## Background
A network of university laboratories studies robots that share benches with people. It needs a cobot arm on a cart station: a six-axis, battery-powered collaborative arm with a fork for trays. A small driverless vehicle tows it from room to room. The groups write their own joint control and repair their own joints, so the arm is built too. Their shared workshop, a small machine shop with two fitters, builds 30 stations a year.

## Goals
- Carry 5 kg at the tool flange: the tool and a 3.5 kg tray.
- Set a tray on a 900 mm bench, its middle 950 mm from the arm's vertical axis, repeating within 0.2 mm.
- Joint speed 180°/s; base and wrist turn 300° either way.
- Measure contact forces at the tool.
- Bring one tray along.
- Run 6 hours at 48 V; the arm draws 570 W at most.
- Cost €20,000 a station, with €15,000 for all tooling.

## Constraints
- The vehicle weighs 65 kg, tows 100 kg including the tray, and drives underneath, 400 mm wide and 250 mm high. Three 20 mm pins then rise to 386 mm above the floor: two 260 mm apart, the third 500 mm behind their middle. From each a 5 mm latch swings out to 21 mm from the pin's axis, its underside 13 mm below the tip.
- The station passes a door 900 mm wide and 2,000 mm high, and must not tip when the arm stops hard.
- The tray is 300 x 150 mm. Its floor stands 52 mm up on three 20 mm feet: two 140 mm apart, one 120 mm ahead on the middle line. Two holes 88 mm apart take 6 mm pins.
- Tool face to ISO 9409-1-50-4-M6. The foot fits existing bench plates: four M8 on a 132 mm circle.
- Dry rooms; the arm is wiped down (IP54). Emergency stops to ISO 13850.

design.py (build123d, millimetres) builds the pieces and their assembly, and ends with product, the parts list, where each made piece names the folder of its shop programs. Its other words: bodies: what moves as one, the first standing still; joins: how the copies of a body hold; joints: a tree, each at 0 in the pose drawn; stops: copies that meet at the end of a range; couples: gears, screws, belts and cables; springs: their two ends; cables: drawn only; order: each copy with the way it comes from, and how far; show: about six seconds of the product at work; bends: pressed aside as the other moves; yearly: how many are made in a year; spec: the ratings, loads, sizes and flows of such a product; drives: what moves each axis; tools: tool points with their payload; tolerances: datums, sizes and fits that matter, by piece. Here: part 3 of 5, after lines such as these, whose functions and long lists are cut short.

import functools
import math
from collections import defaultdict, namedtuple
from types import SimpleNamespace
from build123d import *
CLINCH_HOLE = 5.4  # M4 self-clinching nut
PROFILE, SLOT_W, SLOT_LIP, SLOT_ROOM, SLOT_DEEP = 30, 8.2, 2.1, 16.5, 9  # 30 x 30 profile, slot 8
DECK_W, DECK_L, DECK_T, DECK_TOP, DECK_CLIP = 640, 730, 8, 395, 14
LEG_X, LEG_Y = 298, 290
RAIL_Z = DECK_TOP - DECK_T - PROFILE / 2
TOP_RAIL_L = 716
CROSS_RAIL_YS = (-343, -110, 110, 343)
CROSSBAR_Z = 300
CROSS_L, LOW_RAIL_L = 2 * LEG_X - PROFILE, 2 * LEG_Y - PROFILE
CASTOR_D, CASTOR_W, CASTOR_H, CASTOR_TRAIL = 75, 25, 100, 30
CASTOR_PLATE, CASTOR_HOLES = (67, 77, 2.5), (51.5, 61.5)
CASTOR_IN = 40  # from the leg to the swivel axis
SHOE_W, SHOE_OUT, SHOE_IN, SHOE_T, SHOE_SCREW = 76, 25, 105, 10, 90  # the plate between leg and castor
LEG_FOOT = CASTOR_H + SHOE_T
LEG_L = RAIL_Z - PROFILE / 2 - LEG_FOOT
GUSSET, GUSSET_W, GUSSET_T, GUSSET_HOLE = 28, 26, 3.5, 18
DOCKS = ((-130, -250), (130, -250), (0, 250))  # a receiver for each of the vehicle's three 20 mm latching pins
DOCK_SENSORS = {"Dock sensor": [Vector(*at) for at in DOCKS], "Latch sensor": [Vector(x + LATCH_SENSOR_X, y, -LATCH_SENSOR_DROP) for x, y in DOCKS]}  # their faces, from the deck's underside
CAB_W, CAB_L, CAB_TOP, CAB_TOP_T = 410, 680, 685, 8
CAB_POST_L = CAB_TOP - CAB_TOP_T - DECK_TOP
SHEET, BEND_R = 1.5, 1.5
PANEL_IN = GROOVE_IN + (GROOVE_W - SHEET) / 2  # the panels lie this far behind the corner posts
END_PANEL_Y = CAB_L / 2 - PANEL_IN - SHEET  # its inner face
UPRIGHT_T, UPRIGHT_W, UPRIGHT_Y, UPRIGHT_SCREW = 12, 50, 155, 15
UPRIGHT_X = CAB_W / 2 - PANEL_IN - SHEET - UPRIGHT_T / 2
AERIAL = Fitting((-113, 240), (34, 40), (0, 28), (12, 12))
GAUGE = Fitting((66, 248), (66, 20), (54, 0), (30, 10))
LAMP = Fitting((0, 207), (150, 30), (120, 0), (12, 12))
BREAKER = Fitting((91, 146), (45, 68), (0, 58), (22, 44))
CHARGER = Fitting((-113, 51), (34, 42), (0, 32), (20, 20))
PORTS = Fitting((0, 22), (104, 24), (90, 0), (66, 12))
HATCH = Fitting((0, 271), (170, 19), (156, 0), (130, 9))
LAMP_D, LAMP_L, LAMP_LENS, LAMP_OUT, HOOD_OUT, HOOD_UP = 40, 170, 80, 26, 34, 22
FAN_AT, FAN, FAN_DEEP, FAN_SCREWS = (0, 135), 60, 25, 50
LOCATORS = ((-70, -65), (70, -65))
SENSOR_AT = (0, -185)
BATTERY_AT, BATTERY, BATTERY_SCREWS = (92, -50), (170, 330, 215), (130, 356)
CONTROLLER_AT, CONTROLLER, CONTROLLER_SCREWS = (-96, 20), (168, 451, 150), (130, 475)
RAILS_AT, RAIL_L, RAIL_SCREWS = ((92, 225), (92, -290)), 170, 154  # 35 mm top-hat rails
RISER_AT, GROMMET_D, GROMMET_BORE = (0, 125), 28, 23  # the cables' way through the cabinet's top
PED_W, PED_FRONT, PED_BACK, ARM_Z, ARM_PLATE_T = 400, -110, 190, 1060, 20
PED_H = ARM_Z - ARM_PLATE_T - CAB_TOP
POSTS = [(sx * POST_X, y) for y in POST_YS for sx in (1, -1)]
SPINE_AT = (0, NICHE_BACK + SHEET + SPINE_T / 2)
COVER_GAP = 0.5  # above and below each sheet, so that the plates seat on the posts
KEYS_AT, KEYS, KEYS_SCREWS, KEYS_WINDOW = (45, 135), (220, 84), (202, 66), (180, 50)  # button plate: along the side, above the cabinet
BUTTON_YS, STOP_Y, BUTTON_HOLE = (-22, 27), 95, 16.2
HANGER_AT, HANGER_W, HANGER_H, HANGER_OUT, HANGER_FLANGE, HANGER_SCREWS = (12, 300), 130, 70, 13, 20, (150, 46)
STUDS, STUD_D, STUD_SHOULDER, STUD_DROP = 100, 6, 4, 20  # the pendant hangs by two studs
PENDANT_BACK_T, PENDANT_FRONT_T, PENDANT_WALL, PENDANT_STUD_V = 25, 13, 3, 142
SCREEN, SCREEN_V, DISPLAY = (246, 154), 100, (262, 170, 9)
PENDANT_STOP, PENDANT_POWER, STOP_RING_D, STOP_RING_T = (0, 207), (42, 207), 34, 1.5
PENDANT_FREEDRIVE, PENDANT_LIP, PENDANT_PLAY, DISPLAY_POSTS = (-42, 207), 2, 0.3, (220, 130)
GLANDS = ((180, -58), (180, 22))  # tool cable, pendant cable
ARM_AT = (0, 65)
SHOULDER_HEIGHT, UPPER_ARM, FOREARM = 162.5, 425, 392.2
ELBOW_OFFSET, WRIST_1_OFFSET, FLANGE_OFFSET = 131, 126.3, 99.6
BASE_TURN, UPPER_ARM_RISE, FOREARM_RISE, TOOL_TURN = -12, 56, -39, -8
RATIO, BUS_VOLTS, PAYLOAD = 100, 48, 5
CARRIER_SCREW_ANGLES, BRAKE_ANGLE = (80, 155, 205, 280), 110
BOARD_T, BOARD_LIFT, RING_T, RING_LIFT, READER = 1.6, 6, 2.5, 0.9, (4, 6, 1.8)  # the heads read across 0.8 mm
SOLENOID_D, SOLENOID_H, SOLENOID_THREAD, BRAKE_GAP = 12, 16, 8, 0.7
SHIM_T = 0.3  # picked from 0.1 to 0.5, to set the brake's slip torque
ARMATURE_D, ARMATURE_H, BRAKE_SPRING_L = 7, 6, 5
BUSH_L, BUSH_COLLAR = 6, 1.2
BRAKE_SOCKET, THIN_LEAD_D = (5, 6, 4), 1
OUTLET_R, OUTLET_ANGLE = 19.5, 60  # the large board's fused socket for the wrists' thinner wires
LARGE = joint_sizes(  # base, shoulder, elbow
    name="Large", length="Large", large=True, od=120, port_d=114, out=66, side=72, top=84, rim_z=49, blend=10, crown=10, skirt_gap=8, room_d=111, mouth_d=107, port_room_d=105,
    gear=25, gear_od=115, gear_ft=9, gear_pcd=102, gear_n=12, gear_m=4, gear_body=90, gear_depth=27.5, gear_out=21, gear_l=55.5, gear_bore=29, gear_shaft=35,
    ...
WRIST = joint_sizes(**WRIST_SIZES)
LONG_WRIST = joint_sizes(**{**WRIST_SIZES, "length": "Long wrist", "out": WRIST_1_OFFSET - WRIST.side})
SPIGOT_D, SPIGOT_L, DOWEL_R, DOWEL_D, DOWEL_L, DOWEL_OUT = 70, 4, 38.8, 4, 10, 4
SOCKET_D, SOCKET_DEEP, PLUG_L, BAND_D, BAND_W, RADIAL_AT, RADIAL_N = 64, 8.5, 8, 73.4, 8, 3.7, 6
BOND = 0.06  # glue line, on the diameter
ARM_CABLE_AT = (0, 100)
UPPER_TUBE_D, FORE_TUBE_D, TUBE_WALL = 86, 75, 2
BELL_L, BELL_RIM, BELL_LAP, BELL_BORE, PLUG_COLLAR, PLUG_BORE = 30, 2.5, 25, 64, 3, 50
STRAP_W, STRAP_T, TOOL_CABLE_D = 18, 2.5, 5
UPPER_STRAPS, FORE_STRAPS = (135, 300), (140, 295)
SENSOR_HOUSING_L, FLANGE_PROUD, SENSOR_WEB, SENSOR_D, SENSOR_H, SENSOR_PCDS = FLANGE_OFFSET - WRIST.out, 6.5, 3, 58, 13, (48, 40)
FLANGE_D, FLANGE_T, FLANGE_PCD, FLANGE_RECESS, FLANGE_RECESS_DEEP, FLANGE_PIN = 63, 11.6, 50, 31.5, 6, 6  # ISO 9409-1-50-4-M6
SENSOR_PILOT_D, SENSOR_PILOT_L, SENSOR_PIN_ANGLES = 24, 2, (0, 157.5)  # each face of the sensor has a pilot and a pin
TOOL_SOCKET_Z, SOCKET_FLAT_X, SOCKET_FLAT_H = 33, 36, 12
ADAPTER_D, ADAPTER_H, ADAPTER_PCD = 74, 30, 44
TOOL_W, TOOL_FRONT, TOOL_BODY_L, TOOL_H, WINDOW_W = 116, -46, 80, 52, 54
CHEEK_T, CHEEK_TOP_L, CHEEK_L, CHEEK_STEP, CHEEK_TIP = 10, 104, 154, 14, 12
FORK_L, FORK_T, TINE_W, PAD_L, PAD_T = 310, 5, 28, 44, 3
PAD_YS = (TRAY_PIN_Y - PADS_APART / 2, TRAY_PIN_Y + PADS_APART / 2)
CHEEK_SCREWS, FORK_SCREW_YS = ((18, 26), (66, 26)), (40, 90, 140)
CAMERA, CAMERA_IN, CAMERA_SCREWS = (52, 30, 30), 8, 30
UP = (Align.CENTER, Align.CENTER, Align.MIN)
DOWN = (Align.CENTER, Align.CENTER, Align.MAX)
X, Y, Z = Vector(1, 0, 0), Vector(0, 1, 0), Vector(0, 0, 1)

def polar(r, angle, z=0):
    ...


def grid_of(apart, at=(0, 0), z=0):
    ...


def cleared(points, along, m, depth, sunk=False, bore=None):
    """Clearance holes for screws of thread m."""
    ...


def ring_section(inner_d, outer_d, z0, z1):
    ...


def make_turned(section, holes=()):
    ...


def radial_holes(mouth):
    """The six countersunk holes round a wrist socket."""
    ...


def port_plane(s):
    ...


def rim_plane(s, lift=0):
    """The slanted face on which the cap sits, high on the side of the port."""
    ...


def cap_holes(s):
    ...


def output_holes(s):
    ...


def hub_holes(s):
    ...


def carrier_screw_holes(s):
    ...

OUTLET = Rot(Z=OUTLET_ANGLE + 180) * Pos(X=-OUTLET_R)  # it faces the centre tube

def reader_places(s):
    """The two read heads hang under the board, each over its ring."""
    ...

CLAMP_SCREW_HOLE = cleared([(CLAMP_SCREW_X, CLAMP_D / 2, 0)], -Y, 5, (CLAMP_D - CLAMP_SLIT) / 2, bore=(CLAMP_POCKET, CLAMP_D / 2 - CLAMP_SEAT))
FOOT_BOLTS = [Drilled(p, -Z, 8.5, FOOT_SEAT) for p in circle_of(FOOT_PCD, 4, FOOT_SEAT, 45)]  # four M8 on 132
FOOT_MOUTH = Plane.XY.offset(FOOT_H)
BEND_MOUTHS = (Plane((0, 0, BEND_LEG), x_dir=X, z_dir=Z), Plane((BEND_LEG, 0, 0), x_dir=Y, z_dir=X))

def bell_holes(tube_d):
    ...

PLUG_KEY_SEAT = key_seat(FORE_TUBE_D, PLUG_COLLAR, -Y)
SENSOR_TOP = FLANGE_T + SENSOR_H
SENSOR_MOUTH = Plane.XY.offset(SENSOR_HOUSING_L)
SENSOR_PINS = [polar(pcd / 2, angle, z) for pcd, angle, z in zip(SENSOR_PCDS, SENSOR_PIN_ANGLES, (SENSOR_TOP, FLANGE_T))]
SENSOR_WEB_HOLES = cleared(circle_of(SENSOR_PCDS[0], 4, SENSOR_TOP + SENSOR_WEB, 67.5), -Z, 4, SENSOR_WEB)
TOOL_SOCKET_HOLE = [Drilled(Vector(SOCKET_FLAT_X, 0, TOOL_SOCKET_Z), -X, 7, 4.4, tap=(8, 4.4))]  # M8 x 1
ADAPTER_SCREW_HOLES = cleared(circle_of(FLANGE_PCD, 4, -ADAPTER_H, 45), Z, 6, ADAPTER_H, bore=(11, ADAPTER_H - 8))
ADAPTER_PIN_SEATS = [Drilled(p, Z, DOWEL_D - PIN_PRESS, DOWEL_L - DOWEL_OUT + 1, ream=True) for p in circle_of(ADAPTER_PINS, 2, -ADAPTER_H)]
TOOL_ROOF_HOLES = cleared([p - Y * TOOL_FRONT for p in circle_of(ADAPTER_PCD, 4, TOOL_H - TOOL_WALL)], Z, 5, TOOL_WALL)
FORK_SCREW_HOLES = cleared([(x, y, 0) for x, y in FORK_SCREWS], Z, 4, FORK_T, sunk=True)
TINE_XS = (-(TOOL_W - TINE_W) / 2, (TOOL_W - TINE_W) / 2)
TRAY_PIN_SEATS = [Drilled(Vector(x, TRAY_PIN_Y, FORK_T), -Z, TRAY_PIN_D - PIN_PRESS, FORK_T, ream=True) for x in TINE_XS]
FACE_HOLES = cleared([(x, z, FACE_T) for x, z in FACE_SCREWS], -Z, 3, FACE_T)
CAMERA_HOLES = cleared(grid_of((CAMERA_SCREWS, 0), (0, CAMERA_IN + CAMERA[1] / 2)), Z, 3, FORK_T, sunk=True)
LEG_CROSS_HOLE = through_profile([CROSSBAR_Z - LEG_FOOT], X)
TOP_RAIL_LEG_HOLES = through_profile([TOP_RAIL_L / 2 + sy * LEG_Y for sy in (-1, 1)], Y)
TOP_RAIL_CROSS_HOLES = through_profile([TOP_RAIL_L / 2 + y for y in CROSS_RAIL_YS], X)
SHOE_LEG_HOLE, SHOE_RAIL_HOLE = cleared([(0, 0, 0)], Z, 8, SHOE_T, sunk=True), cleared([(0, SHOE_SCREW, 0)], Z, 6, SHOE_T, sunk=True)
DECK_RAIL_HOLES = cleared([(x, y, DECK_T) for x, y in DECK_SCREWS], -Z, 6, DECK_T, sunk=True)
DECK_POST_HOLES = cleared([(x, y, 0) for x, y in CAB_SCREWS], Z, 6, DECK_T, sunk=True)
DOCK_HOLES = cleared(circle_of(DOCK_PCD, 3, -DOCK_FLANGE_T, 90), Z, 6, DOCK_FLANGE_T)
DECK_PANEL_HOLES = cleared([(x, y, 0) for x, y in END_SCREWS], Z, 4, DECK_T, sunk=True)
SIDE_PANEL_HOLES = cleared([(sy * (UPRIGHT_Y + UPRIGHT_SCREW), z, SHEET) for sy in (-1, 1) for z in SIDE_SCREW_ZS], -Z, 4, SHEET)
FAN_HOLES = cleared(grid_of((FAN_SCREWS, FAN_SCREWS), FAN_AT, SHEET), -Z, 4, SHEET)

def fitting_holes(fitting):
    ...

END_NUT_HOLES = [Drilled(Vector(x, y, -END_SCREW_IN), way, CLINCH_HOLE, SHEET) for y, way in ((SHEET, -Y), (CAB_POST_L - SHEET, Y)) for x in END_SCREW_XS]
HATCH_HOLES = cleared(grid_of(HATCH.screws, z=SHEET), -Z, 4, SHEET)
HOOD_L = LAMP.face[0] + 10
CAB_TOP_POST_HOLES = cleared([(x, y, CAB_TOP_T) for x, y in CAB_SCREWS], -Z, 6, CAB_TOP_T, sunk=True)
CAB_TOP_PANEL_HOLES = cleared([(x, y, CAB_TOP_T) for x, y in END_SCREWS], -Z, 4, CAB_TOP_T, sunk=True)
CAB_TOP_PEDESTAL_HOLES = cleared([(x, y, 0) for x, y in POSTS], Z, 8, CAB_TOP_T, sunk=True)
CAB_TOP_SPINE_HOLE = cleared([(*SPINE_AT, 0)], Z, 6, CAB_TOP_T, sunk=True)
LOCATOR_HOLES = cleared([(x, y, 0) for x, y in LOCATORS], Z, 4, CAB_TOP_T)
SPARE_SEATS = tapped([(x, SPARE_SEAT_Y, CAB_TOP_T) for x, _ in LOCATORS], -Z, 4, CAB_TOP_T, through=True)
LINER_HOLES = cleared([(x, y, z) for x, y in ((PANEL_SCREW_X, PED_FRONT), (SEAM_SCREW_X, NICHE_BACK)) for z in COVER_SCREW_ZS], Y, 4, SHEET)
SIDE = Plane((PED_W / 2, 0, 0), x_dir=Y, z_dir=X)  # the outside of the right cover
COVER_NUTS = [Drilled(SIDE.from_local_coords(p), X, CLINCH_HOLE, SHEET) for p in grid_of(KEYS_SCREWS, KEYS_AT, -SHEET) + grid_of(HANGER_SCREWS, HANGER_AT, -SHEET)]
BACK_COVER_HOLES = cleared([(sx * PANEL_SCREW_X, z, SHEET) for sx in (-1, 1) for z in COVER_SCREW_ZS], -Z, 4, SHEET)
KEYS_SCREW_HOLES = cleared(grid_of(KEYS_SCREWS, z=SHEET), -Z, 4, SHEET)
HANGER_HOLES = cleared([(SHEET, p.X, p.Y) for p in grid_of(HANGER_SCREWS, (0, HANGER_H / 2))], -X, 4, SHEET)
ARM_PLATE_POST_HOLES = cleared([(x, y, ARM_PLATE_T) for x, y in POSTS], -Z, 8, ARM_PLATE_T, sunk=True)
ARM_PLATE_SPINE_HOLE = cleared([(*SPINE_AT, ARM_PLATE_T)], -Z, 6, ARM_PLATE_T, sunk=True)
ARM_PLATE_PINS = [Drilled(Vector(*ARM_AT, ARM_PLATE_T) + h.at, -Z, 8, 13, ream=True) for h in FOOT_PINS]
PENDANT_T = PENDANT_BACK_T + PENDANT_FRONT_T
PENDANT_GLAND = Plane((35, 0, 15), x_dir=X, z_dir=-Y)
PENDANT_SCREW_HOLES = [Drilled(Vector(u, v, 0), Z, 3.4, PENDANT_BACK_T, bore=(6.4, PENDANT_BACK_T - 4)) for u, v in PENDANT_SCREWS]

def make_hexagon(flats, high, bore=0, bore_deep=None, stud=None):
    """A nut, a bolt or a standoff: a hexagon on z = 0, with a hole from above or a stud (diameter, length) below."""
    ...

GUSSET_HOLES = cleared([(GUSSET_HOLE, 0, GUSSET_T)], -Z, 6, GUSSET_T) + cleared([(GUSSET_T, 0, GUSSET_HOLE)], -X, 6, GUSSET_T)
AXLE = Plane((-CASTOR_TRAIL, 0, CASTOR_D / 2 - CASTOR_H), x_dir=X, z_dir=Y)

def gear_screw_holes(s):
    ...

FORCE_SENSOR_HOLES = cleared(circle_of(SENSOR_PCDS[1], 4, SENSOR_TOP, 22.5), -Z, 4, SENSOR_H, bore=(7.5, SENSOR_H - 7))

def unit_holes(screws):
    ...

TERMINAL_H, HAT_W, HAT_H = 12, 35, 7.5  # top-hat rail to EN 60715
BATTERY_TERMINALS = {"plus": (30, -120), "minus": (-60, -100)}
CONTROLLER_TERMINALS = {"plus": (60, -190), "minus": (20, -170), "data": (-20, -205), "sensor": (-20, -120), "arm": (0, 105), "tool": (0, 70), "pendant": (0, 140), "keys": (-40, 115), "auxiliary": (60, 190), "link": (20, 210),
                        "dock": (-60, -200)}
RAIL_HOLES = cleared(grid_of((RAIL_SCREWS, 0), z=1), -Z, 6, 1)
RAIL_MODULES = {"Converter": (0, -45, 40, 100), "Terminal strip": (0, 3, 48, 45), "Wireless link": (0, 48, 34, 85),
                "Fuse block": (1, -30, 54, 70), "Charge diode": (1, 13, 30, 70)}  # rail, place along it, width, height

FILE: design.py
BUTTON_SECTION = [(0, -24), (8, -24), (8, 0), (10, 0), (10, 4), (7, 4), (7, 7, 1.5), (0, 7)]
STOP_SECTION = [(0, -26), (8, -26), (8, 0), (10, 0), (10, 5), (7, 5), (7, 13), (15, 13), (15, 27, 5), (0, 27)]
GUARD_SECTION = [(BUTTON_HOLE / 2, 0), (27.5, 0), (27.5, 12), (25, 26), (22, 26), (22, 2), (BUTTON_HOLE / 2, 2)]
GLAND_SECTION = [(3.2, -8), (6, -8), (6, 0), (8.4, 0), (8.4, 3.5), (6, 3.5), (6, 5.5), (8.4, 5.5), (8.4, 17), (6, 22), (3.2, 22)]
GROMMET_SECTION = [(GROMMET_BORE / 2, -8), (GROMMET_D / 2 + 0.3, -8), (GROMMET_D / 2 + 0.3, 0), (GROMMET_D / 2 + 2.5, 0), (GROMMET_D / 2 + 2.5, 2), (GROMMET_BORE / 2, 2)]
STUD_SECTION = [(0, -6), (2.5, -6), (2.5, 0), (STUD_D / 2, 0), (STUD_D / 2, STUD_SHOULDER), (6, STUD_SHOULDER + 3), (6, STUD_SHOULDER + 4), (0, STUD_SHOULDER + 4)]  # the cone draws the pendant in
TAPPING_SECTION = [(0, -13), (0.3, -13), (1.45, -10.7), (1.45, 0), (2.75, 0), (2.75, 1.4), (1.8, 2.4), (0, 2.4)]
CLINCH_SECTION = [(2, -0.9), (CLINCH_HOLE / 2, -0.9), (CLINCH_HOLE / 2, 0), (3.95, 0), (3.95, 2), (2, 2)]
TOOL_SOCKET_SECTION = [(0, -6), (4, -6), (4, 0), (5.5, 0), (5.5, 2), (4, 2), (4, 8), (0, 8)]
PROXIMITY_L = 30
PROXIMITY_SECTION = ring_section(0, 8, -PROXIMITY_L, 0)
BRAKE_SPRING_SECTION = ring_section(3, 4, 0, BRAKE_SPRING_L)
AERIAL_SECTION = [(0, -5), (3, -5), (3, 0), (5, 0), (5, 8), (8, 8), (8, 22), (15, 26, 3), (15, 48, 6), (0, 48)]


def make_socket(length, width, height):
    """A board socket with its plug in; the wires enter at +x, and a rib keys the plug."""
    with BuildPart() as socket:
        Box(length, width, height, align=UP)
        with Locations((length / 4, width / 4, height)):
            Box(length / 2, 1.5, 0.6, align=UP)
    return socket.part


def make_standoff(length):
    return make_hexagon(5.5, length, 3, min(length - 1, 7), (3, 6))


def make_wave_washer(s):
    return make_turned(ring_section(s.journal + 0.3, s.collar_d, 0, s.washer_t))


def make_brake_shim(s):
    return make_turned(ring_section(s.journal + 0.1, s.shim_d, 0, SHIM_T))


def make_motor_ring(s):
    """Its collar stands on the bearing's inner ring."""
    bore, collar = (s.journal + BOND) / 2, (2 * s.journal + s.bearing_d) / 6
    return make_turned([(bore, -RING_LIFT), (collar, -RING_LIFT), (collar, 0), (s.motor_ring_d / 2, 0), (s.motor_ring_d / 2, RING_T), (bore, RING_T)])


def make_output_ring(s):
    return make_turned(ring_section(s.ring_bore + BOND, s.output_ring_d, 0, RING_T))


def make_cable_bush(s):
    """It lines each end of a joint's hollow, where the wires twist."""
    inner, outer = s.tube_bore / 2 - s.bush_wall, s.tube_bore / 2 + 0.2
    return make_turned([(inner, -BUSH_L), (outer, -BUSH_L), (outer, 0), (s.tube_d / 2, 0), (s.tube_d / 2, BUSH_COLLAR), (inner, BUSH_COLLAR, 0.8)])


def make_reader():
    with BuildPart() as reader:
        Box(*READER, align=DOWN)
    return reader.part


# ================================================================ layout
PLACES, BODIES = defaultdict(list), defaultdict(list, frame=[])
JOINS, JOINTS, STOPS, COUPLES, SPRINGS, DRIVES, RUBS, SCREWS = [], [], [], [], [], [], [], {}
STANDARDS = {"Socket screw": "ISO4762", "Button screw": "ISO7380", "Countersunk screw": "ISO10642"}
SOCKET, BUTTON, SUNK = STANDARDS
HERE = Location()


def on(origin, z_dir=Z, x_dir=None):
    return Plane(origin, x_dir=x_dir, z_dir=z_dir).location


def point_in(place, *point):
    return (place * Pos(Vector(*point))).position


def way_in(place, way):
    return point_in(place, way) - place.position


def xyz(vector):
    return [round(c, 5) + 0.0 for c in vector]


class Bench:
    """A sub-assembly. Its copies are entered in the order in which they are fitted, with places and ways in its own frame."""

    def __init__(self, name, frame=HERE, body="frame"):
        self.name, self.frame, self.body, self.steps = name, frame, body, []

    def enter(self, piece, place=HERE, body=None):
        PLACES[piece].append(self.frame * place)
        BODIES[body or self.body].append(f"{piece}-{len(PLACES[piece])}")
        return BODIES[body or self.body][-1]

    def step(self, names, way=None, travel=60, **words):
        self.steps.append({"put": list(names), **({"from": xyz(way_in(self.frame, way)), "travel": travel} if way else {}), **words})

    def put(self, piece, place=HERE, way=None, travel=60, body=None, join=None, **words):
        """One copy; join is (the other copy, how)."""
        name = self.enter(piece, place, body)
        self.step([name], way, travel, **words)
        if join:
            JOINS.append([name, *join])
        return name

    def put_all(self, piece, places, way, travel=60, body=None, join=None):
        names = [self.enter(piece, place, body) for place in places]
        self.step(names, way, travel)
        JOINS.extend([name, *join] for name in names if join)
        return names

    def screw(self, kind, m, length, holes, place=HERE, body=None, travel=None, locked=False):
        """A screw in each of the holes of the piece at place."""
        piece, by_way = f"{kind} M{m}x{length}" + ", thread lock" * locked, defaultdict(list)
        SCREWS[piece] = f"{STANDARDS[kind]} M{m}x{length}"
        for hole in holes:
            by_way[tuple(xyz(hole.along))].append(place * on(hole.at + hole.along * (hole.bore[1] if hole.bore else 0), -hole.along))
        for places in by_way.values():
            self.put_all(piece, places, way_in(places[0], Z), travel or length + 40, body)

    def slot_nuts(self, holes, place, through, groove):
        """A hammer nut behind each hole, dropped into the profile's slot and turned a quarter."""
        for hole in holes:
            nut = place * on(hole.at + hole.along * (through + SLOT_LIP), -hole.along, groove(hole))
            self.put("Hammer nut", nut, way_in(nut, Z), 20, turn={"at": xyz((self.frame * nut).position), "axis": xyz(way_in(self.frame * nut, Z)), "angle": 90})

    def take(self, bench, way=None, travel=100, **words):
        self.steps.append({"group": bench.name, "steps": bench.steps})
        self.step([f"@{bench.name}"], way, travel, **words)

    def hinge(self, name, base, moves, place=HERE, **words):
        JOINTS.append({"name": name, "type": "hinge", "on": base, "moves": moves, "at": xyz((self.frame * place).position), "axis": xyz(way_in(self.frame * place, Z)), **words})


line = Bench("line")
CORNERS = [(-1, -1), (1, -1), (1, 1), (-1, 1)]

# ---------------------------------------------------------------- stand
CASTOR_HEADINGS = (90, 90, 100, 100)  # each wheel trails opposite its heading

LEGS = {(sx, sy): Pos(sx * LEG_X, sy * LEG_Y, LEG_FOOT) * Rot(Z=90 - 90 * sx) for sx, sy in CORNERS}
TOP_RAILS = {sx: on((sx * LEG_X, sx * TOP_RAIL_L / 2, RAIL_Z), -Y * sx, X * sx) for sx in (-1, 1)}


def fit_side_frame(sx):
    side = Bench(f"{'right' if sx > 0 else 'left'} side frame")
    rail = side.put("Top rail", TOP_RAILS[sx])
    side.put_all("Leg", [LEGS[sx, sy] for sy in (-1, 1)], -Z)
    side.screw(SOCKET, 8, 40, TOP_RAIL_LEG_HOLES, TOP_RAILS[sx])
    for sy in (-1, 1):
        side.put("End cap", on((sx * LEG_X, sy * TOP_RAIL_L / 2, RAIL_Z), Y * sy, X), Y * sy, 20, join=(rail, "press"))
    side.put("Low rail", on((sx * LEG_X, -LOW_RAIL_L / 2, LEG_FOOT + PROFILE / 2), Y, X), -Z)
    for sy in (-1, 1):
        for z, up in ((LEG_FOOT + PROFILE, Z), (LEG_FOOT + LEG_L, -Z)):
            gusset = on((sx * LEG_X, sy * LOW_RAIL_L / 2, z), up, -Y * sy)
            side.slot_nuts(GUSSET_HOLES, gusset, GUSSET_T, lambda hole: X + Z + hole.along)
            side.put("Gusset", gusset, X * sx, 40)
            side.screw(BUTTON, 6, 10, GUSSET_HOLES, gusset)
        shoe = Pos(sx * LEG_X, sy * LEG_Y, CASTOR_H) * Rot(Z=90 + 90 * sy)
        side.slot_nuts(SHOE_RAIL_HOLE, shoe, SHOE_T, lambda hole: Y)
        side.put("Castor shoe", shoe, -Z)
        side.screw(SUNK, 8, 25, SHOE_LEG_HOLE, shoe)
        side.screw(SUNK, 6, 16, SHOE_RAIL_HOLE, shoe)
        name, plate = f"{'rear' if sy > 0 else 'front'} {'right' if sx > 0 else 'left'}", shoe * Pos(Y=CASTOR_IN)
        fork = Pos(plate.position) * Rot(Z=CASTOR_HEADINGS[CORNERS.index((sx, sy))])
        side.step([side.enter("Castor plate", plate), side.enter("Castor fork", fork, f"{name} fork"), side.enter("Castor wheel", fork * AXLE.location, f"{name} wheel")], -Z)
        for p in grid_of(CASTOR_HOLES, z=-CASTOR_PLATE[2]):  # in from the side, over the wheel
            side.put("Castor bolt", plate * on(p, -Z), path=[[0, 0, -13], xyz(way_in(plate, X * 2 * p.X))])
        side.hinge(f"{name} swivel", "frame", f"{name} fork", fork)
        side.hinge(f"{name} axle", f"{name} fork", f"{name} wheel", fork * AXLE.location)
    return side


def fit_stand():
    line.take(fit_side_frame(-1))
    line.put_all("Cross rail", [on((-CROSS_L / 2, y, z), X, Y) for y, z in [(y, RAIL_Z) for y in CROSS_RAIL_YS] + [(sy * LEG_Y, CROSSBAR_Z) for sy in (-1, 1)]], X)
    line.take(fit_side_frame(1), X)
    for sx in (-1, 1):
        line.screw(SOCKET, 8, 40, TOP_RAIL_CROSS_HOLES, TOP_RAILS[sx])
        for sy in (-1, 1):
            line.screw(SOCKET, 8, 40, LEG_CROSS_HOLE, LEGS[sx, sy])


# ---------------------------------------------------------------- cabinet
DECK = Pos(Z=DECK_TOP - DECK_T)
FRONT = on((0, -END_PANEL_Y, DECK_TOP), -Y, X)  # the front panel's inner face
FAN_PLACE = Pos(*FAN_AT, -FAN_DEEP)
BATTERY_PLACE, CONTROLLER_PLACE, *RAIL_PLACES = (Pos(*at, DECK_TOP) for at in (BATTERY_AT, CONTROLLER_AT, *RAILS_AT))
# Piece, its fitting, thickness of the face, depth behind it, and recesses in the face
FRONT_UNITS = {"Aerial base": (AERIAL, 7, 12, ()), "Battery gauge": (GAUGE, 7, 14, [((0, 0), (44, 12), 1)]), "Main breaker": (BREAKER, 7, 52, [((0, 0), (18, 40), 4)]),
               "Charge socket": (CHARGER, 9, 26, [((0, 0), (18, 18), 3)]), "Data ports": (PORTS, 7, 22, [((u, 0), (24, 8), 5) for u in (-16, 16)])}


def fit_end_panel(bench, piece):
    panel = bench.put(piece)
    for way in (-Y, Y):
        bench.put_all("Clinch nut", [on(hole.at, -way) for hole in END_NUT_HOLES if hole.along == way], -way, 20, join=(panel, "press"))
    return panel


def fit_front_panel():
    front = Bench("front panel", FRONT)
    panel = fit_end_panel(front, "Front panel")
    front.put_all("Clinch nut", [on(p, -Z) for p in grid_of(HATCH.screws, HATCH.at)], -Z, 20, join=(panel, "press"))
    front.put("Hatch", Pos(*HATCH.at, SHEET), Z)
    front.screw(BUTTON, 4, 6, HATCH_HOLES, Pos(*HATCH.at, SHEET))
    for piece, (fitting, thick, *_) in FRONT_UNITS.items():
        front.put(piece, Pos(*fitting.at, SHEET), Z, 80)
        front.screw(SOCKET, 3, 6, fitting_holes(fitting))
        if fitting is AERIAL:
            front.put("Aerial", Pos(*fitting.at, SHEET + thick), Z)
    front.put("Lamp hood", on((LAMP.at[0] + HOOD_L / 2, LAMP.at[1], SHEET), -X, Z), Z)
    lamp = Pos(*LAMP.at, 2 * SHEET)
    front.step([front.enter("Lamp body", lamp), front.enter("Lamp lens", lamp * on((-LAMP_LENS / 2, 0, LAMP_OUT + 1), X))], Z)
    front.screw(SOCKET, 3, 8, fitting_holes(LAMP))
    front.step([front.enter("Fan frame", FAN_PLACE), front.enter("Fan rotor", FAN_PLACE, "fan rotor")], -Z)
    front.screw(BUTTON, 4, 35, FAN_HOLES)
    front.put_all("Lock nut", [on(p, -Z) for p in grid_of((FAN_SCREWS, FAN_SCREWS), FAN_AT, -FAN_DEEP)], -Z, 20)
    front.hinge("fan", "frame", "fan rotor", FAN_PLACE)
    DRIVES.append({"joint": "fan", "by": ["Fan frame-1", "Fan rotor-1"], "rated": 0.003, "peak": 0.005, "speed": 27000})
    return front


def fit_cabinet():
    deck = Bench("deck")
    deck.put("Deck", DECK)
    deck.put_all("Corner post", [on((sx * CAB_W / 2, sy * CAB_L / 2, DECK_TOP + CAB_POST_L * (sx != sy)), Z * sx * sy, -X * sx) for sx, sy in CORNERS], Z)
    deck.put_all("Upright", [Pos(sx * UPRIGHT_X, sy * UPRIGHT_Y, DECK_TOP) * Rot(Z=90 - 90 * sy) for sx, sy in CORNERS], Z)
    deck.screw(SUNK, 6, 20, DECK_POST_HOLES, DECK)
    for at in DOCKS:
        deck.put("Docking receiver", DECK * Pos(*at), -Z)
        deck.screw(SOCKET, 6, 12, DOCK_HOLES, DECK * Pos(*at), locked=True)
    for piece, faces in DOCK_SENSORS.items():
        deck.put_all(piece, [DECK * on(p, -Z) for p in faces], Z)
        deck.put_all("Sensor nut", [Pos(p.X, p.Y, DECK_TOP) for p in faces], Z)
    line.slot_nuts(DECK_RAIL_HOLES, DECK, DECK_T, lambda hole: Y if hole.at.X else X)
    line.take(deck, Z)
    line.screw(SUNK, 6, 16, DECK_RAIL_HOLES, DECK)
    rear = Bench("rear panel", Rot(Z=180) * FRONT)
    fit_end_panel(rear, "Rear panel")
    for panel in (fit_front_panel(), rear):
        line.take(panel, Z, 300)
    line.screw(SUNK, 4, 12, DECK_PANEL_HOLES, DECK)
    for k, place in enumerate(RAIL_PLACES):
        group = Bench(f"terminal rail {k + 1}", place)
        rail = group.put("Top-hat rail")
        for piece, (on_rail, x, _, _) in RAIL_MODULES.items():
            if on_rail == k:
                group.put(piece, Pos(X=x), Z, join=(rail, "snap"))
        line.take(group, path=[[0, 0, 35], [0, -math.copysign(100, place.position.Y), 0], [0, 0, 300]])  # let down in the middle, and slid toward the end panel
        line.screw(SOCKET, 6, 8, RAIL_HOLES, place)
    for piece, place, screws in (("Battery", BATTERY_PLACE, BATTERY_SCREWS), ("Controller", CONTROLLER_PLACE, CONTROLLER_SCREWS)):
        line.put(piece, place, Z, 300)
        line.screw(SOCKET, 6, 10, unit_holes(screws), place)


# ---------------------------------------------------------------- pedestal and pendant
CABINET_TOP, PEDESTAL, ARM_PLATE = Pos(Z=CAB_TOP - CAB_TOP_T), Pos(Z=CAB_TOP), Pos(Z=ARM_Z - ARM_PLATE_T)
UPSIDE_DOWN = Pos(Z=PED_H) * Rot(Y=180)
RIGHT_SHEETS, LEFT_SHEETS = PEDESTAL * Pos(Z=COVER_GAP), PEDESTAL * UPSIDE_DOWN * Pos(Z=COVER_GAP)
KEYS_PLACE = RIGHT_SHEETS * SIDE.location * Pos(*KEYS_AT)
HANGER_PLACE = RIGHT_SHEETS * Pos(PED_W / 2, HANGER_AT[0], HANGER_AT[1] - HANGER_H / 2)
PENDANT_PLACE = HANGER_PLACE * on((HANGER_OUT, 0, HANGER_H - STUD_DROP - PENDANT_STUD_V), X, Y)


def fit_button(bench, piece, u, v, face, wall):
    bench.put(piece, Pos(u, v, face), Z)
    bench.put("Button nut", on((u, v, face - wall), -Z), -Z, 40)


def fit_pedestal():
    top = Bench("pedestal frame")
    plate = top.put("Cabinet top", CABINET_TOP)
    top.put_all("Pedestal post", [PEDESTAL * Pos(*at) * turn for at, turn in zip(POSTS, (HERE, UPSIDE_DOWN, Rot(Z=180) * UPSIDE_DOWN, Rot(Z=180)))], Z)
    top.screw(SUNK, 8, 25, CAB_TOP_PEDESTAL_HOLES, CABINET_TOP)
    top.put("Spine", PEDESTAL * Pos(*SPINE_AT), Z)
    top.screw(SUNK, 6, 20, CAB_TOP_SPINE_HOLE, CABINET_TOP)
    top.put_all("Tray locator", [PEDESTAL * Pos(*at) for at in LOCATORS], Z)
    top.screw(SOCKET, 4, 16, LOCATOR_HOLES, CABINET_TOP)
    top.screw(BUTTON, 4, 6, SPARE_SEATS, CABINET_TOP)
    top.put("Tray sensor", PEDESTAL * Pos(*SENSOR_AT), -Z)
    top.put("Sensor nut", CABINET_TOP * on((*SENSOR_AT, 0), -Z), -Z)
    top.put("Grommet", PEDESTAL * Pos(*RISER_AT), Z, join=(plate, "press"))
    line.take(top, Z)
    line.screw(SUNK, 6, 20, CAB_TOP_POST_HOLES, CABINET_TOP)
    line.screw(SUNK, 4, 12, CAB_TOP_PANEL_HOLES, CABINET_TOP)

    keys = Bench("button plate", KEYS_PLACE)
    keys.put("Button plate")
    for piece, y in zip(("Start button", "Halt button"), BUTTON_YS):
        fit_button(keys, piece, y - KEYS_AT[0], 0, SHEET, SHEET)
    keys.put("Stop guard", Pos(STOP_Y - KEYS_AT[0], 0, SHEET), Z)
    fit_button(keys, "Emergency stop", STOP_Y - KEYS_AT[0], 0, SHEET + 2, SHEET + 2)
    right = Bench("right cover")
    cover = right.put("Right cover", RIGHT_SHEETS)
    right.put_all("Clinch nut", [RIGHT_SHEETS * on(hole.at, -X) for hole in COVER_NUTS], -X, 20, join=(cover, "press"))
    right.take(keys, X)
    right.screw(BUTTON, 4, 6, KEYS_SCREW_HOLES, KEYS_PLACE)
    right.put("Pendant hanger", HANGER_PLACE, X)
    right.screw(BUTTON, 4, 6, HANGER_HOLES, HANGER_PLACE)
    line.take(right, X)
    line.put("Left cover", LEFT_SHEETS, -X)
    for liner in (RIGHT_SHEETS, LEFT_SHEETS):
        line.put("Niche liner", liner, Z, 400)
        line.screw(BUTTON, 4, 10, LINER_HOLES, liner)
    plate = line.put("Arm plate", ARM_PLATE, Z)
    line.screw(SUNK, 8, 40, ARM_PLATE_POST_HOLES, ARM_PLATE)
    line.screw(SUNK, 6, 35, ARM_PLATE_SPINE_HOLE, ARM_PLATE)
    line.put("Grommet", Pos(*ARM_CABLE_AT, ARM_Z), Z, join=(plate, "press"))
    line.put_all("Cable gland", [Pos(*at, ARM_Z) for at in GLANDS], Z)
    line.put_all("Foot dowel", [ARM_PLATE * Pos(hole.at - Z * 11) for hole in ARM_PLATE_PINS], Z, join=(plate, "press"))


def fit_pendant():
    front = Bench("pendant front", PENDANT_PLACE, "pendant")
    shell = front.put("Pendant front")
    front.put("Display", Pos(0, SCREEN_V, PENDANT_T - PENDANT_WALL), -Z, join=(shell, "glue"))
    front.put("Stop ring", Pos(*PENDANT_STOP, PENDANT_T), Z)
    fit_button(front, "Emergency stop", *PENDANT_STOP, PENDANT_T + STOP_RING_T, PENDANT_WALL + STOP_RING_T)
    fit_button(front, "Power button", *PENDANT_POWER, PENDANT_T, PENDANT_WALL)
    pendant = Bench("pendant set", PENDANT_PLACE, "pendant")
    shell = pendant.put("Pendant back")
    seats = [on(p, -Z) for p in grid_of((STUDS, 0), (0, PENDANT_STUD_V))]
    pendant.put_all("Insert", seats, -Z, join=(shell, "press"))  # knurled, and set with heat
    pendant.put_all("Hanging stud", seats, -Z)
    pendant.put("Cable gland", PENDANT_GLAND.location, -Y)
    pendant.put("Gland nut", PENDANT_GLAND.location * on(-Z * PENDANT_WALL, -Z), Y, 20)
    pendant.put("Freedrive button", on((*PENDANT_FREEDRIVE, 0), -Z), -Z)
    pendant.put("Button nut", Pos(*PENDANT_FREEDRIVE, PENDANT_WALL), Z, 40)
    pendant.take(front, Z)
    pendant.put_all("Tapping screw", [on(hole.at + Z * hole.bore[1], -Z) for hole in PENDANT_SCREW_HOLES], -Z)
    line.take(pendant, Z, 300)
    line.hinge("pendant lift", "frame", "pendant", HANGER_PLACE, type="slide", range=[0, PENDANT_STUD_V + STUD_DROP], comes_out=True)
    STOPS.append({"joint": "pendant lift", "at": 0, "between": ["Hanging stud-1", "Pendant hanger-1"]})


# ---------------------------------------------------------------- arm
def reach(rise):
    """A way in the arm's upright plane, so many degrees above level."""
    return Vector(0, -math.cos(math.radians(rise)), math.sin(math.radians(rise))).rotate(Axis.Z, BASE_TURN)


ACROSS = (-X).rotate(Axis.Z, BASE_TURN)  # along the shoulder's axis, toward its cap
UPPER, FORE, LEVEL = reach(UPPER_ARM_RISE), reach(FOREARM_RISE), reach(0)
FOOT = Pos(*ARM_AT, ARM_Z)
BASE = on(FOOT.position + Z * SHOULDER_HEIGHT, Z, ACROSS)
SHOULDER = on(BASE.position + ACROSS * (LARGE.side + LARGE.out), ACROSS, UPPER)
ELBOW = on(SHOULDER.position + UPPER * UPPER_ARM, ACROSS, -UPPER)
BEND = on(ELBOW.position - ACROSS * ELBOW_OFFSET, ACROSS, FORE)
WRIST_1 = on(BEND.position + FORE * FOREARM, -ACROSS, -FORE)
WRIST_2 = on(WRIST_1.position + ACROSS * WRIST_1_OFFSET, -LEVEL, -ACROSS)
WRIST_3 = on(WRIST_2.position + LEVEL * (WRIST.out + WRIST.side), Z, -LEVEL)
TOOL = Pos(WRIST_3.position - Z * FLANGE_OFFSET) * Rot(Z=TOOL_TURN)
TOOL_BASE = TOOL * Pos(0, TOOL_FRONT, -ADAPTER_H - TOOL_H)
ELBOW_BEND_ANGLE, ELBOW_RANGE, TURN_RANGE, JOINT_SPEED = UPPER_ARM_RISE - FOREARM_RISE, 160, 360, 180  # the elbow's drive has no stop: its range ends short of the upper arm


def port(frame, s):
    return frame * port_plane(s).location


# A joint: its name, sizes and frame, the socket that its output goes into, the bodies of housing and output, and its range
Module = namedtuple("Module", "name s frame mouth housed driven range")
AROUND = [-TURN_RANGE, TURN_RANGE]
MODULES = [Module("base", LARGE, BASE, FOOT * FOOT_MOUTH.location, "shoulder", "frame", AROUND),
           Module("shoulder", LARGE, SHOULDER, port(BASE, LARGE), "upper arm", "shoulder", AROUND),
           Module("elbow", LARGE, ELBOW, BEND * BEND_MOUTHS[0].location, "upper arm", "forearm", [ELBOW_BEND_ANGLE - ELBOW_RANGE, ELBOW_BEND_ANGLE + ELBOW_RANGE]),
           Module("wrist 1", LONG_WRIST, WRIST_1, port(WRIST_2, WRIST), "forearm", "first wrist", AROUND),
           Module("wrist 2", WRIST, WRIST_2, port(WRIST_3, WRIST), "first wrist", "second wrist", AROUND),
           Module("wrist 3", WRIST, WRIST_3, TOOL * SENSOR_MOUTH.location, "second wrist", "tool", AROUND)]
FLANGES, HOUSINGS, WEAR_RINGS = {}, {}, {}


def fit_joint(module):
    """One joint module, built on the bench from the housing outward."""
    name, s, frame, mouth, housed, driven, turn = module
    size, rotor_body, pin_body, clear = s.name, f"{name} rotor", f"{name} brake pin", s.top + s.out
    joint = Bench(f"{name} joint", frame, housed)
    flange_at = frame.inverse() * mouth
    seat, stator, top = Pos(Z=s.seat_z), Pos(Z=s.stator_z), Pos(Z=s.carrier_z)
    housing = HOUSINGS[name] = joint.put(f"{s.length} housing")
    stack = joint.enter(f"{size} stator", stator)
    joint.step([stack, joint.enter(f"{size} windings", stator)], Z, clear)
    JOINS.append([stack, housing, "glue"])
    gear = [joint.enter(f"{size} gear case", seat), joint.enter(f"{size} gear input", seat, rotor_body), joint.enter(f"{size} gear output", flange_at * Pos(Z=s.out + s.seat_z), driven)]
    joint.step(gear, -Z, clear)
    joint.screw(SOCKET, s.gear_m, s.gear_screw, gear_screw_holes(s), seat, locked=True)
    WEAR_RINGS[name] = joint.put(f"{size} wear ring", Pos(Z=s.skirt_z), -Z, join=(housing, "press"))

    rotor = Bench(f"{name} rotor set", frame, rotor_body)
    hub = rotor.put(f"{s.length} hub", HERE)
    magnets = rotor.put(f"{size} magnet ring", stator, -Z, clear, join=(hub, "glue"))
    star = rotor.put(f"{size} brake star", Pos(Z=s.star_z), Z, body=f"{name} brake star")
    # The star is greased on both faces. At friction 0.08 to 0.12 it slips at 206 to 309 N m of the joint's torque (wrist: 23 to 34), and on the bench the shim narrows that
    # to 220 to 270 (25 to 31). That is 1.75 times the 125 N m (13.8) of the stretched arm and its load, or more, and under the 369 N m (70) that the gear bears in an emergency stop
    washer = rotor.put(f"{size} wave washer", Pos(Z=s.star_z + s.star_t), Z)
    rotor.put(f"{size} brake shim", Pos(Z=s.shim_z), Z)
    rotor.put(f"{size} circlip", Pos(Z=s.clip_z), Z, join=(hub, "snap"))
    joint.take(rotor, Z, clear)
    joint.screw(SOCKET, 3, 6, hub_holes(s), body=rotor_body, travel=clear, locked=True)
    carrier = joint.put(f"{size} carrier", HERE, Z, clear)
    rings = [joint.enter(f"{size} bearing inner ring", Pos(Z=s.bearing_z), rotor_body), joint.enter(f"{size} bearing outer ring", Pos(Z=s.bearing_z))]
    joint.step(rings, Z)
    JOINS.extend([[rings[0], hub, "press"], [rings[1], carrier, "glue"]])
    joint.screw(SOCKET, s.carrier_m, s.carrier_screw, carrier_screw_holes(s), locked=True)  # only now, so that the carrier has followed the bearing within its pilot's play
    joint.put(f"{size} motor encoder ring", Pos(Z=s.ring_z), Z, body=rotor_body, join=(hub, "glue"))
    solenoid = top * Pos(polar(s.brake_r, BRAKE_ANGLE))
    spring_z = s.brake_stroke + ARMATURE_H
    coil, pin, spring = joint.enter(f"{size} brake solenoid", solenoid), joint.enter(f"{size} brake pin", solenoid, pin_body), joint.enter(f"{size} brake spring", solenoid * Pos(Z=spring_z))
    joint.step([coil, pin, spring], Z)

    output = Bench(f"{name} output set", mouth, driven)
    flange = FLANGES[name] = output.put(f"{size} output flange")
    tube = output.put(f"{s.length} cable tube", Pos(Z=s.tube_seat), Z, join=(flange, "glue"))
    output.put(f"{size} cable bush", on(-Z * (SPIGOT_L if s.large else PLUG_L), -Z), -Z, join=(flange, "press"))
    if s.large:
        output.put("Dowel", Pos(0, DOWEL_R, -DOWEL_OUT), -Z, join=(flange, "press"))
    joint.take(output, -Z, clear + 20)
    joint.screw(SOCKET, s.gear_m, s.output_screw, output_holes(s), flange_at, driven, locked=True)
    guide = Bench(f"{name} guide set", frame, driven)
    sleeve = guide.put(f"{size} encoder hub")
    rings = [guide.enter(f"{size} guide bearing inner ring", Pos(Z=s.bearing_z)), guide.enter(f"{size} guide bearing outer ring", Pos(Z=s.bearing_z), rotor_body)]
    guide.step(rings, Z)
    guide.put(f"{size} output encoder ring", Pos(Z=s.ring_z), Z, join=(sleeve, "glue"))
    joint.take(guide, Z)
    JOINS.extend([[rings[0], sleeve, "press"], [rings[1], hub, "glue"], [sleeve, tube, "glue"]])
    joint.put(f"{size} cable bush", Pos(Z=s.tube_z + s.tube_l), Z, body=driven, join=(tube, "press"))

    posts = [Pos(polar(s.post_r, a)) for a in s.post_angles]
    joint.put_all("Board standoff", [top * post for post in posts], Z)
    electrics = Bench(f"{name} board", frame * Pos(Z=s.board_z), housed)
    board = electrics.put(f"{size} drive board")
    electrics.put_all("Encoder reader", [Pos(p) * Rot(Z=math.degrees(math.atan2(p.Y, p.X))) for p in reader_places(s)], -Z, join=(board, "solder"))
    electrics.put_all(f"{size} board socket", [Pos(*at, BOARD_T) for at in s.sockets], Z, join=(board, "solder"))
    if s.large:
        electrics.put("Wrist board socket", OUTLET * Pos(Z=BOARD_T), Z, join=(board, "solder"))
    electrics.put(f"{size} motor socket", Pos(*s.motor_socket_at, BOARD_T), Z, join=(board, "solder"))
    electrics.put("Brake socket", Pos(*s.brake_socket, BOARD_T) * Rot(Z=180), Z, join=(board, "solder"))
    joint.take(electrics, Z)
    joint.put_all(f"{size} cap standoff", [Pos(Z=s.board_z + BOARD_T) * post for post in posts], Z)

    housing_moves = name in ("base", "shoulder")
    joint.hinge(name, *((driven, housed) if housing_moves else (housed, driven)), range=turn)
    joint.hinge(rotor_body, housed, rotor_body)
    joint.hinge(f"{name} brake slip", rotor_body, f"{name} brake star", holds_by=[washer, star])
    COUPLES.append({"follows": rotor_body, "drive": name, "ratio": RATIO if housing_moves else -RATIO, "between": gear[1:], "unit": True})
    DRIVES.append({"joint": name, "by": [stack, magnets], "rated": s.rated, "peak": s.peak, "speed": JOINT_SPEED, "brake": True})
    joint.hinge(pin_body, housed, pin_body, solenoid, type="slide", range=[-s.brake_stroke, 0])
    STOPS.extend({"joint": pin_body, "at": at, "between": [pin, coil]} for at in (-s.brake_stroke, 0))
    SPRINGS.append({"copy": spring, "from": [pin_body, xyz(point_in(frame * solenoid, Z * spring_z))], "to": [housed, xyz(point_in(frame * solenoid, Z * (spring_z + BRAKE_SPRING_L)))]})
    return joint


def seal(piece, place, body, join, wear_ring):
    ring = line.put(piece, place, body=body, join=join, in_place="opened")
    if wear_ring:
        RUBS.append([ring, wear_ring])


def clamp(mouth, body, socket, plug, turn=90, wear_ring=None):
    """Two clamp halves, their screws at 4 N m, draw the V-flanges together so that friction bears three times the peak torque; a flat ring covers them."""
    halves = [mouth * Rot(Z=turn + more) for more in (0, 180)]
    for half in halves:
        name = line.put("Clamp half", half, way_in(half, Y), 70, body)
        JOINS.extend([name, other, "clamp"] for other in (socket, plug))
    for half in halves:
        line.screw(SOCKET, 5, 25, CLAMP_SCREW_HOLE, half, body, locked=True)
    seal("Large flat ring", mouth, body, (name, "clamp"), wear_ring)  # it holds by its own stretch


def screw_on(mouth, body, socket, wear_ring=None):
    """Six screws hold a plug in a wrist socket; a flat ring covers them."""
    line.screw(SUNK, 3, 10, radial_holes(Plane.XY), mouth, body, travel=20, locked=True)
    seal("Wrist flat ring", mouth, body, (socket, "press"), wear_ring)  # it holds by its own stretch


def fit_tube_end(bench, piece, place, tube, key):
    """A bell or plug gets its pins, and is then bonded into the tube, the radial pin in the notch."""
    end = Bench(f"{piece.lower()} {len(PLACES[piece]) + 1}", place, bench.body)
    name = end.put(piece)
    end.put("Tube pin", on(key.at - key.along * (TUBE_WALL - 0.2), key.along), -key.along, 20, join=(name, "press"))
    if piece.endswith("bell"):
        end.put("Dowel", Pos(0, DOWEL_R, -DOWEL_OUT), -Z, join=(name, "press"))
    bench.take(end, -way_in(place, Z), 60)
    JOINS.append([name, tube, "glue"])
    return name


def fit_arm():
    base, shoulder, elbow, *wrists = MODULES
    foot = line.put("Foot", FOOT, Z)
    line.screw(SOCKET, 8, 45, FOOT_BOLTS, FOOT)
    line.take(fit_joint(base), Z)
    clamp(base.mouth, "frame", foot, FLANGES["base"], wear_ring=WEAR_RINGS["base"])
    line.take(fit_joint(shoulder), ACROSS)
    clamp(shoulder.mouth, "shoulder", HOUSINGS["base"], FLANGES["shoulder"], wear_ring=WEAR_RINGS["shoulder"])

    upper, ends = Bench("upper tube", body="upper arm"), [port(SHOULDER, LARGE), port(ELBOW, LARGE)]
    tube = upper.put("Upper tube", ends[0] * Pos(Z=BELL_L))
    bells = [fit_tube_end(upper, "Upper bell", end, tube, bell_holes(UPPER_TUBE_D)[-1]) for end in ends]
    line.take(upper, UPPER)
    clamp(ends[0], "upper arm", HOUSINGS["shoulder"], bells[0])
    line.take(fit_joint(elbow), UPPER)
    clamp(ends[1], "upper arm", HOUSINGS["elbow"], bells[1])
    bend = line.put("Elbow bend", BEND, -ACROSS, body="forearm")
    clamp(elbow.mouth, "forearm", bend, FLANGES["elbow"], 0, WEAR_RINGS["elbow"])

    fore, start = Bench("forearm tube", body="forearm"), BEND * BEND_MOUTHS[1].location
    tube = fore.put("Forearm tube", start * Pos(Z=BELL_L))
    bell = fit_tube_end(fore, "Forearm bell", start, tube, bell_holes(FORE_TUBE_D)[-1])
    fit_tube_end(fore, "Forearm plug", port(WRIST_1, WRIST), tube, PLUG_KEY_SEAT[0])
    line.take(fore, FORE)
    clamp(start, "forearm", bend, bell)
    for module, before in zip(wrists, (None, "wrist 1", "wrist 2")):
        line.take(fit_joint(module), -way_in(module.frame, X))
        screw_on(port(module.frame, WRIST), module.housed, HOUSINGS[module.name], WEAR_RINGS.get(before))

    flange = Bench("tool flange", TOOL, "tool")
    plate = flange.put("Tool flange")
    flange.put("Dowel", Pos(SENSOR_PINS[1] + Z * (DOWEL_OUT - DOWEL_L)), Z, join=(plate, "press"))
    gauge = flange.put("Force sensor", HERE, Z)
    flange.screw(SOCKET, 4, 12, FORCE_SENSOR_HOLES)
    flange.put("Dowel", Pos(SENSOR_PINS[0] + Z * (DOWEL_OUT - DOWEL_L)), Z, join=(gauge, "press"))
    sensor = Bench("sensor flange", TOOL, "tool")
    housing = sensor.put("Sensor housing")
    sensor.take(flange, -Z)  # a film of flange sealant between the sensor's fixed face and the web shuts the wrist's inside
    sensor.screw(SOCKET, 4, 8, SENSOR_WEB_HOLES)
    sensor.put("Tool socket", on(TOOL_SOCKET_HOLE[0].at, X), X)
    line.take(sensor, -Z)
    screw_on(wrists[-1].mouth, "tool", housing, WEAR_RINGS["wrist 3"])

def fit_tool():
    line.put("Tool dowel", TOOL * Pos(0, FLANGE_PCD / 2, -6), -Z, body="tool", join=("Tool flange-1", "press"))
    adapter = Bench("tool adapter", TOOL, "tool")
    plate = adapter.put("Tool adapter")
    adapter.put_all("Dowel", [Pos(seat.at - Z * DOWEL_OUT) for seat in ADAPTER_PIN_SEATS], -Z, join=(plate, "press"))
    line.take(adapter, -Z)
    line.screw(SOCKET, 6, 16, ADAPTER_SCREW_HOLES, TOOL, "tool")
    body = Bench("tool body", TOOL_BASE, "tool")
    body.put("Tool body")
    for sx in (-1, 1):
        body.put("Cheek", on((sx * (TOOL_W - CHEEK_T) / 2 - CHEEK_T / 2, 0, 0), X, Y), X * sx)
        body.screw(BUTTON, 4, 16, cleared([(sx * TOOL_W / 2, y, z) for y, z in CHEEK_SCREWS], -X * sx, 4, CHEEK_T))
    line.take(body, -Z)
    line.screw(SOCKET, 5, 16, TOOL_ROOF_HOLES, TOOL_BASE, "tool")
    fork = Bench("fork", TOOL_BASE * Pos(Z=-FORK_T), "tool")
    plate = fork.put("Fork")
    fork.put_all("Pad", [Pos(x, y, FORK_T) for x in TINE_XS for y in PAD_YS], Z, join=(plate, "glue"))
    fork.put_all("Tray pin", [Pos(seat.at - Z * FORK_T) for seat in TRAY_PIN_SEATS], Z, join=(plate, "press"))
    fork.put("Camera", Pos(0, CAMERA_IN + CAMERA[1] / 2, FORK_T), Z)
    fork.screw(SUNK, 3, 10, CAMERA_HOLES)
    line.take(fork, -Z)
    line.screw(SUNK, 4, 12, FORK_SCREW_HOLES, fork.frame, "tool")
    face = TOOL_BASE * on((0, 0, 0), -Y, X)
    line.put("Face plate", face, way_in(face, Z), body="tool")
    line.screw(BUTTON, 3, 6, FACE_HOLES, face, "tool")


# The tool's cable lies along the tubes, on the side to which each strap's x points
UPPER_STRAP_PLACES = [on(SHOULDER.position + UPPER * along, UPPER, ACROSS.rotate(Axis((0, 0, 0), UPPER), -45)) for along in UPPER_STRAPS]
FORE_STRAP_PLACES = [on(BEND.position + FORE * along, FORE, ACROSS.rotate(Axis((0, 0, 0), FORE), -35)) for along in FORE_STRAPS]
FLANGE_STRAP_PLACE = TOOL * Pos(Z=FLANGE_PROUD + 1 + STRAP_W / 2) * Rot(Z=50)


def fit_straps():
    for piece, places, body, tube in (("Upper strap", UPPER_STRAP_PLACES, "upper arm", "Upper tube-1"), ("Forearm strap", FORE_STRAP_PLACES, "forearm", "Forearm tube-1"), ("Flange strap", [FLANGE_STRAP_PLACE], "tool", "Sensor housing-1")):
        for place in places:
            line.put(piece, place, body=body, join=(tube, "tie"), in_place="wound")


def fit_covers():
    """These go on when the wiring is plugged in, and each comes off by its own screws."""
    for module in MODULES:
        s, frame, way = module.s, module.frame, way_in(module.frame, Z)
        line.put(f"{s.name} gasket", frame * rim_plane(s).location, way, body=module.housed, join=(HOUSINGS[module.name], "glue"))
        line.put(f"{s.name} cap", frame, way, body=module.housed)
        line.screw(SOCKET, 3, s.cap_screw, cap_holes(s), frame, module.housed)
    back = RIGHT_SHEETS * on((0, PED_BACK - SHEET, 0), Y, -X)
    line.put("Back cover", back, Y)
    line.screw(BUTTON, 4, 10, BACK_COVER_HOLES, back)
    for sx in (-1, 1):
        side = on((sx * (CAB_W / 2 - PANEL_IN - SHEET), 0, DECK_TOP), X * sx, Y * sx)
        line.put("Side panel", side, X * sx)
        line.screw(BUTTON, 4, 10, SIDE_PANEL_HOLES, side)


fit_stand()
fit_cabinet()
fit_pedestal()
fit_pendant()
fit_arm()
fit_tool()
fit_covers()
fit_straps()


# ================================================================ cables
CABLES = []
BUS_COLOURS, PHASE_COLOURS = ("red plastic", "black plastic", "violet plastic"), ("yellow plastic", "green plastic", "blue plastic")


def cable(d, finish, corners, radius=None):
    """Corners are points on the frame, or (body, point). Each is rounded to the radius, or as widely as its legs allow."""
    bodies, points = zip(*[(c[0], Vector(c[1])) if isinstance(c, tuple) and len(c) == 2 else ("frame", Vector(c)) for c in corners])
    legs = [b - a for a, b in zip(points, points[1:])]
    need = [0, *(math.tan(math.radians(a.get_angle(b)) / 2) for a, b in zip(legs, legs[1:])), 0]
    through = [[bodies[0], xyz(points[0]), xyz(legs[0].normalized())]]
    for k in range(1, len(legs)):
        widest = 0.97 * min(legs[j].length / max(need[j] + need[j + 1], 1e-6) for j in (k - 1, k))
        cut = need[k] * min(radius or widest, widest)
        for leg, side in ((legs[k - 1], -1), (legs[k], 1))[cut < 0.1:]:
            through.append([bodies[k], xyz(points[k] + leg.normalized() * (side * cut)), xyz(leg.normalized())])
    CABLES.append({"d": d, "finish": finish, "through": through + [[bodies[-1], xyz(points[-1]), xyz(legs[-1].normalized())]]})


def side_by_side(d, finishes, route, radius=None):
    """Wires that lie side by side along y of each frame of the route (body, frame, point)."""
    for k, finish in enumerate(finishes):
        corners, across = [], way_in(route[0][1], Y)
        for body, frame, point in route:
            across = way_in(frame, Y) * math.copysign(1, way_in(frame, Y).dot(across))
            corners.append((body, point_in(frame, point) + across * ((k - (len(finishes) - 1) / 2) * 1.1 * d)))
        cable(d, finish, corners, radius or 3.4 * d)


def from_socket(module, at, size, x, *further, aside=0):
    """Wires leave a socket of the board toward +x, and turn down at x."""
    v, z = at[1] + aside, module.s.board_z + BOARD_T + size[2] / 2
    return [(module.housed, module.frame, p) for p in ((at[0] + size[0] / 2, v, z), (x, v, z), *further)]


def down_the_tube(module):
    return from_socket(module, module.s.sockets[0], module.s.socket, 0)


def from_the_outlet(module):
    """From a large board's fused socket down the centre tube."""
    return from_socket(module._replace(frame=module.frame * OUTLET), (0, 0), WRIST.socket, OUTLET_R)


def out_of_the_port(module):
    s = module.s
    return from_socket(module, s.sockets[1], s.socket, s.wire_x, (s.wire_x, 0, 0))


def to_the_windings(module, aside):
    """Down behind the carrier's guard, to the windings' lower end."""
    s = module.s
    v, z, outer = s.motor_socket_at[1] + aside, s.stator_z - 0.4 * s.winding, s.stator_d / 2 - s.stator_rim
    return from_socket(module, s.motor_socket_at, s.motor_socket, s.wire_x, (s.wire_x, v, z), (math.sqrt(outer**2 - v**2) - 0.3, v, z), aside=aside)


def terminal(place, size, at):
    return point_in(place, *at, size[2] + TERMINAL_H)


BATTERY_AT_POLE = {name: terminal(BATTERY_PLACE, BATTERY, at) for name, at in BATTERY_TERMINALS.items()}
CONTROLLER_AT_PLUG = {name: terminal(CONTROLLER_PLACE, CONTROLLER, at) for name, at in CONTROLLER_TERMINALS.items()}
MODULE_TOP = {name: point_in(RAIL_PLACES[rail], x, 0, height) for name, (rail, x, _, height) in RAIL_MODULES.items()}
UNDER_TOP, OVER_TOP = CAB_TOP - 38, CAB_TOP + 45  # levels at which cables turn into the riser and out of it


def level(point, z):
    return Vector(point.X, point.Y, z)


def riser(plug, u, v, z=UNDER_TOP):
    """From a plug of the controller up through the cabinet's top, at (u, v) in the grommet."""
    start, lane = CONTROLLER_AT_PLUG[plug], Vector(RISER_AT[0] + u, RISER_AT[1] + v)
    return [start, level(start, z), level(lane, z), level(lane, OVER_TOP)]


def lay_arm_wiring():
    base, shoulder, elbow, wrist_1, wrist_2, wrist_3 = MODULES
    supply = [*riser("arm", 0, 0)[:3], (*RISER_AT, OVER_TOP), (*ARM_CABLE_AT, ARM_Z - 60), (*ARM_CABLE_AT, ARM_Z + 18), (*ARM_AT, ARM_Z + 60)]
    for route in ([("frame", HERE, p) for p in supply] + down_the_tube(base)[::-1], out_of_the_port(base) + down_the_tube(shoulder)[::-1], out_of_the_port(shoulder) + out_of_the_port(elbow)[::-1]):
        side_by_side(LARGE.wire_d, BUS_COLOURS, route)
    round_the_bend = [("forearm", BEND, p) for p in ((0, 0, 35), (35, 0, 0))]
    for route in (from_the_outlet(elbow) + round_the_bend + out_of_the_port(wrist_1)[::-1], down_the_tube(wrist_1) + out_of_the_port(wrist_2)[::-1], down_the_tube(wrist_2) + out_of_the_port(wrist_3)[::-1],
                  down_the_tube(wrist_3) + [("tool", WRIST_3, (0, 0, SENSOR_TOP + SENSOR_PILOT_L - FLANGE_OFFSET))]):
        side_by_side(WRIST.wire_d, BUS_COLOURS, route)
    cable(2, "grey plastic", [("tool", point_in(TOOL, p)) for p in ((8, 0, SENSOR_TOP + SENSOR_PILOT_L), (8, 0, TOOL_SOCKET_Z), (SOCKET_FLAT_X + TOOL_SOCKET_SECTION[0][1], 0, TOOL_SOCKET_Z))])
    for module in MODULES:
        s = module.s
        side_by_side(s.lead_d, PHASE_COLOURS, to_the_windings(module, 0))
        side_by_side(THIN_LEAD_D, 2 * ["white plastic"], to_the_windings(module, -1.65 * s.lead_d - 1.1 * THIN_LEAD_D))  # the thermistor's
        z, coil = s.board_z + BOARD_T + BRAKE_SOCKET[2] / 2, polar(s.brake_r, BRAKE_ANGLE)
        ends = ((s.brake_socket[0] - BRAKE_SOCKET[0] / 2, s.brake_socket[1], z), (coil.X + SOLENOID_D / 2 - 1, coil.Y + 2, z))
        side_by_side(THIN_LEAD_D, BUS_COLOURS[:2], [(module.housed, module.frame, p) for p in ends])


def behind(fitting, depth, up=0, across=0):
    """Where a cable leaves a unit of the front panel, and a point further in."""
    return [point_in(FRONT, fitting.at[0] + across, fitting.at[1] + up, SHEET - depth - more) for more in (0, 28)]
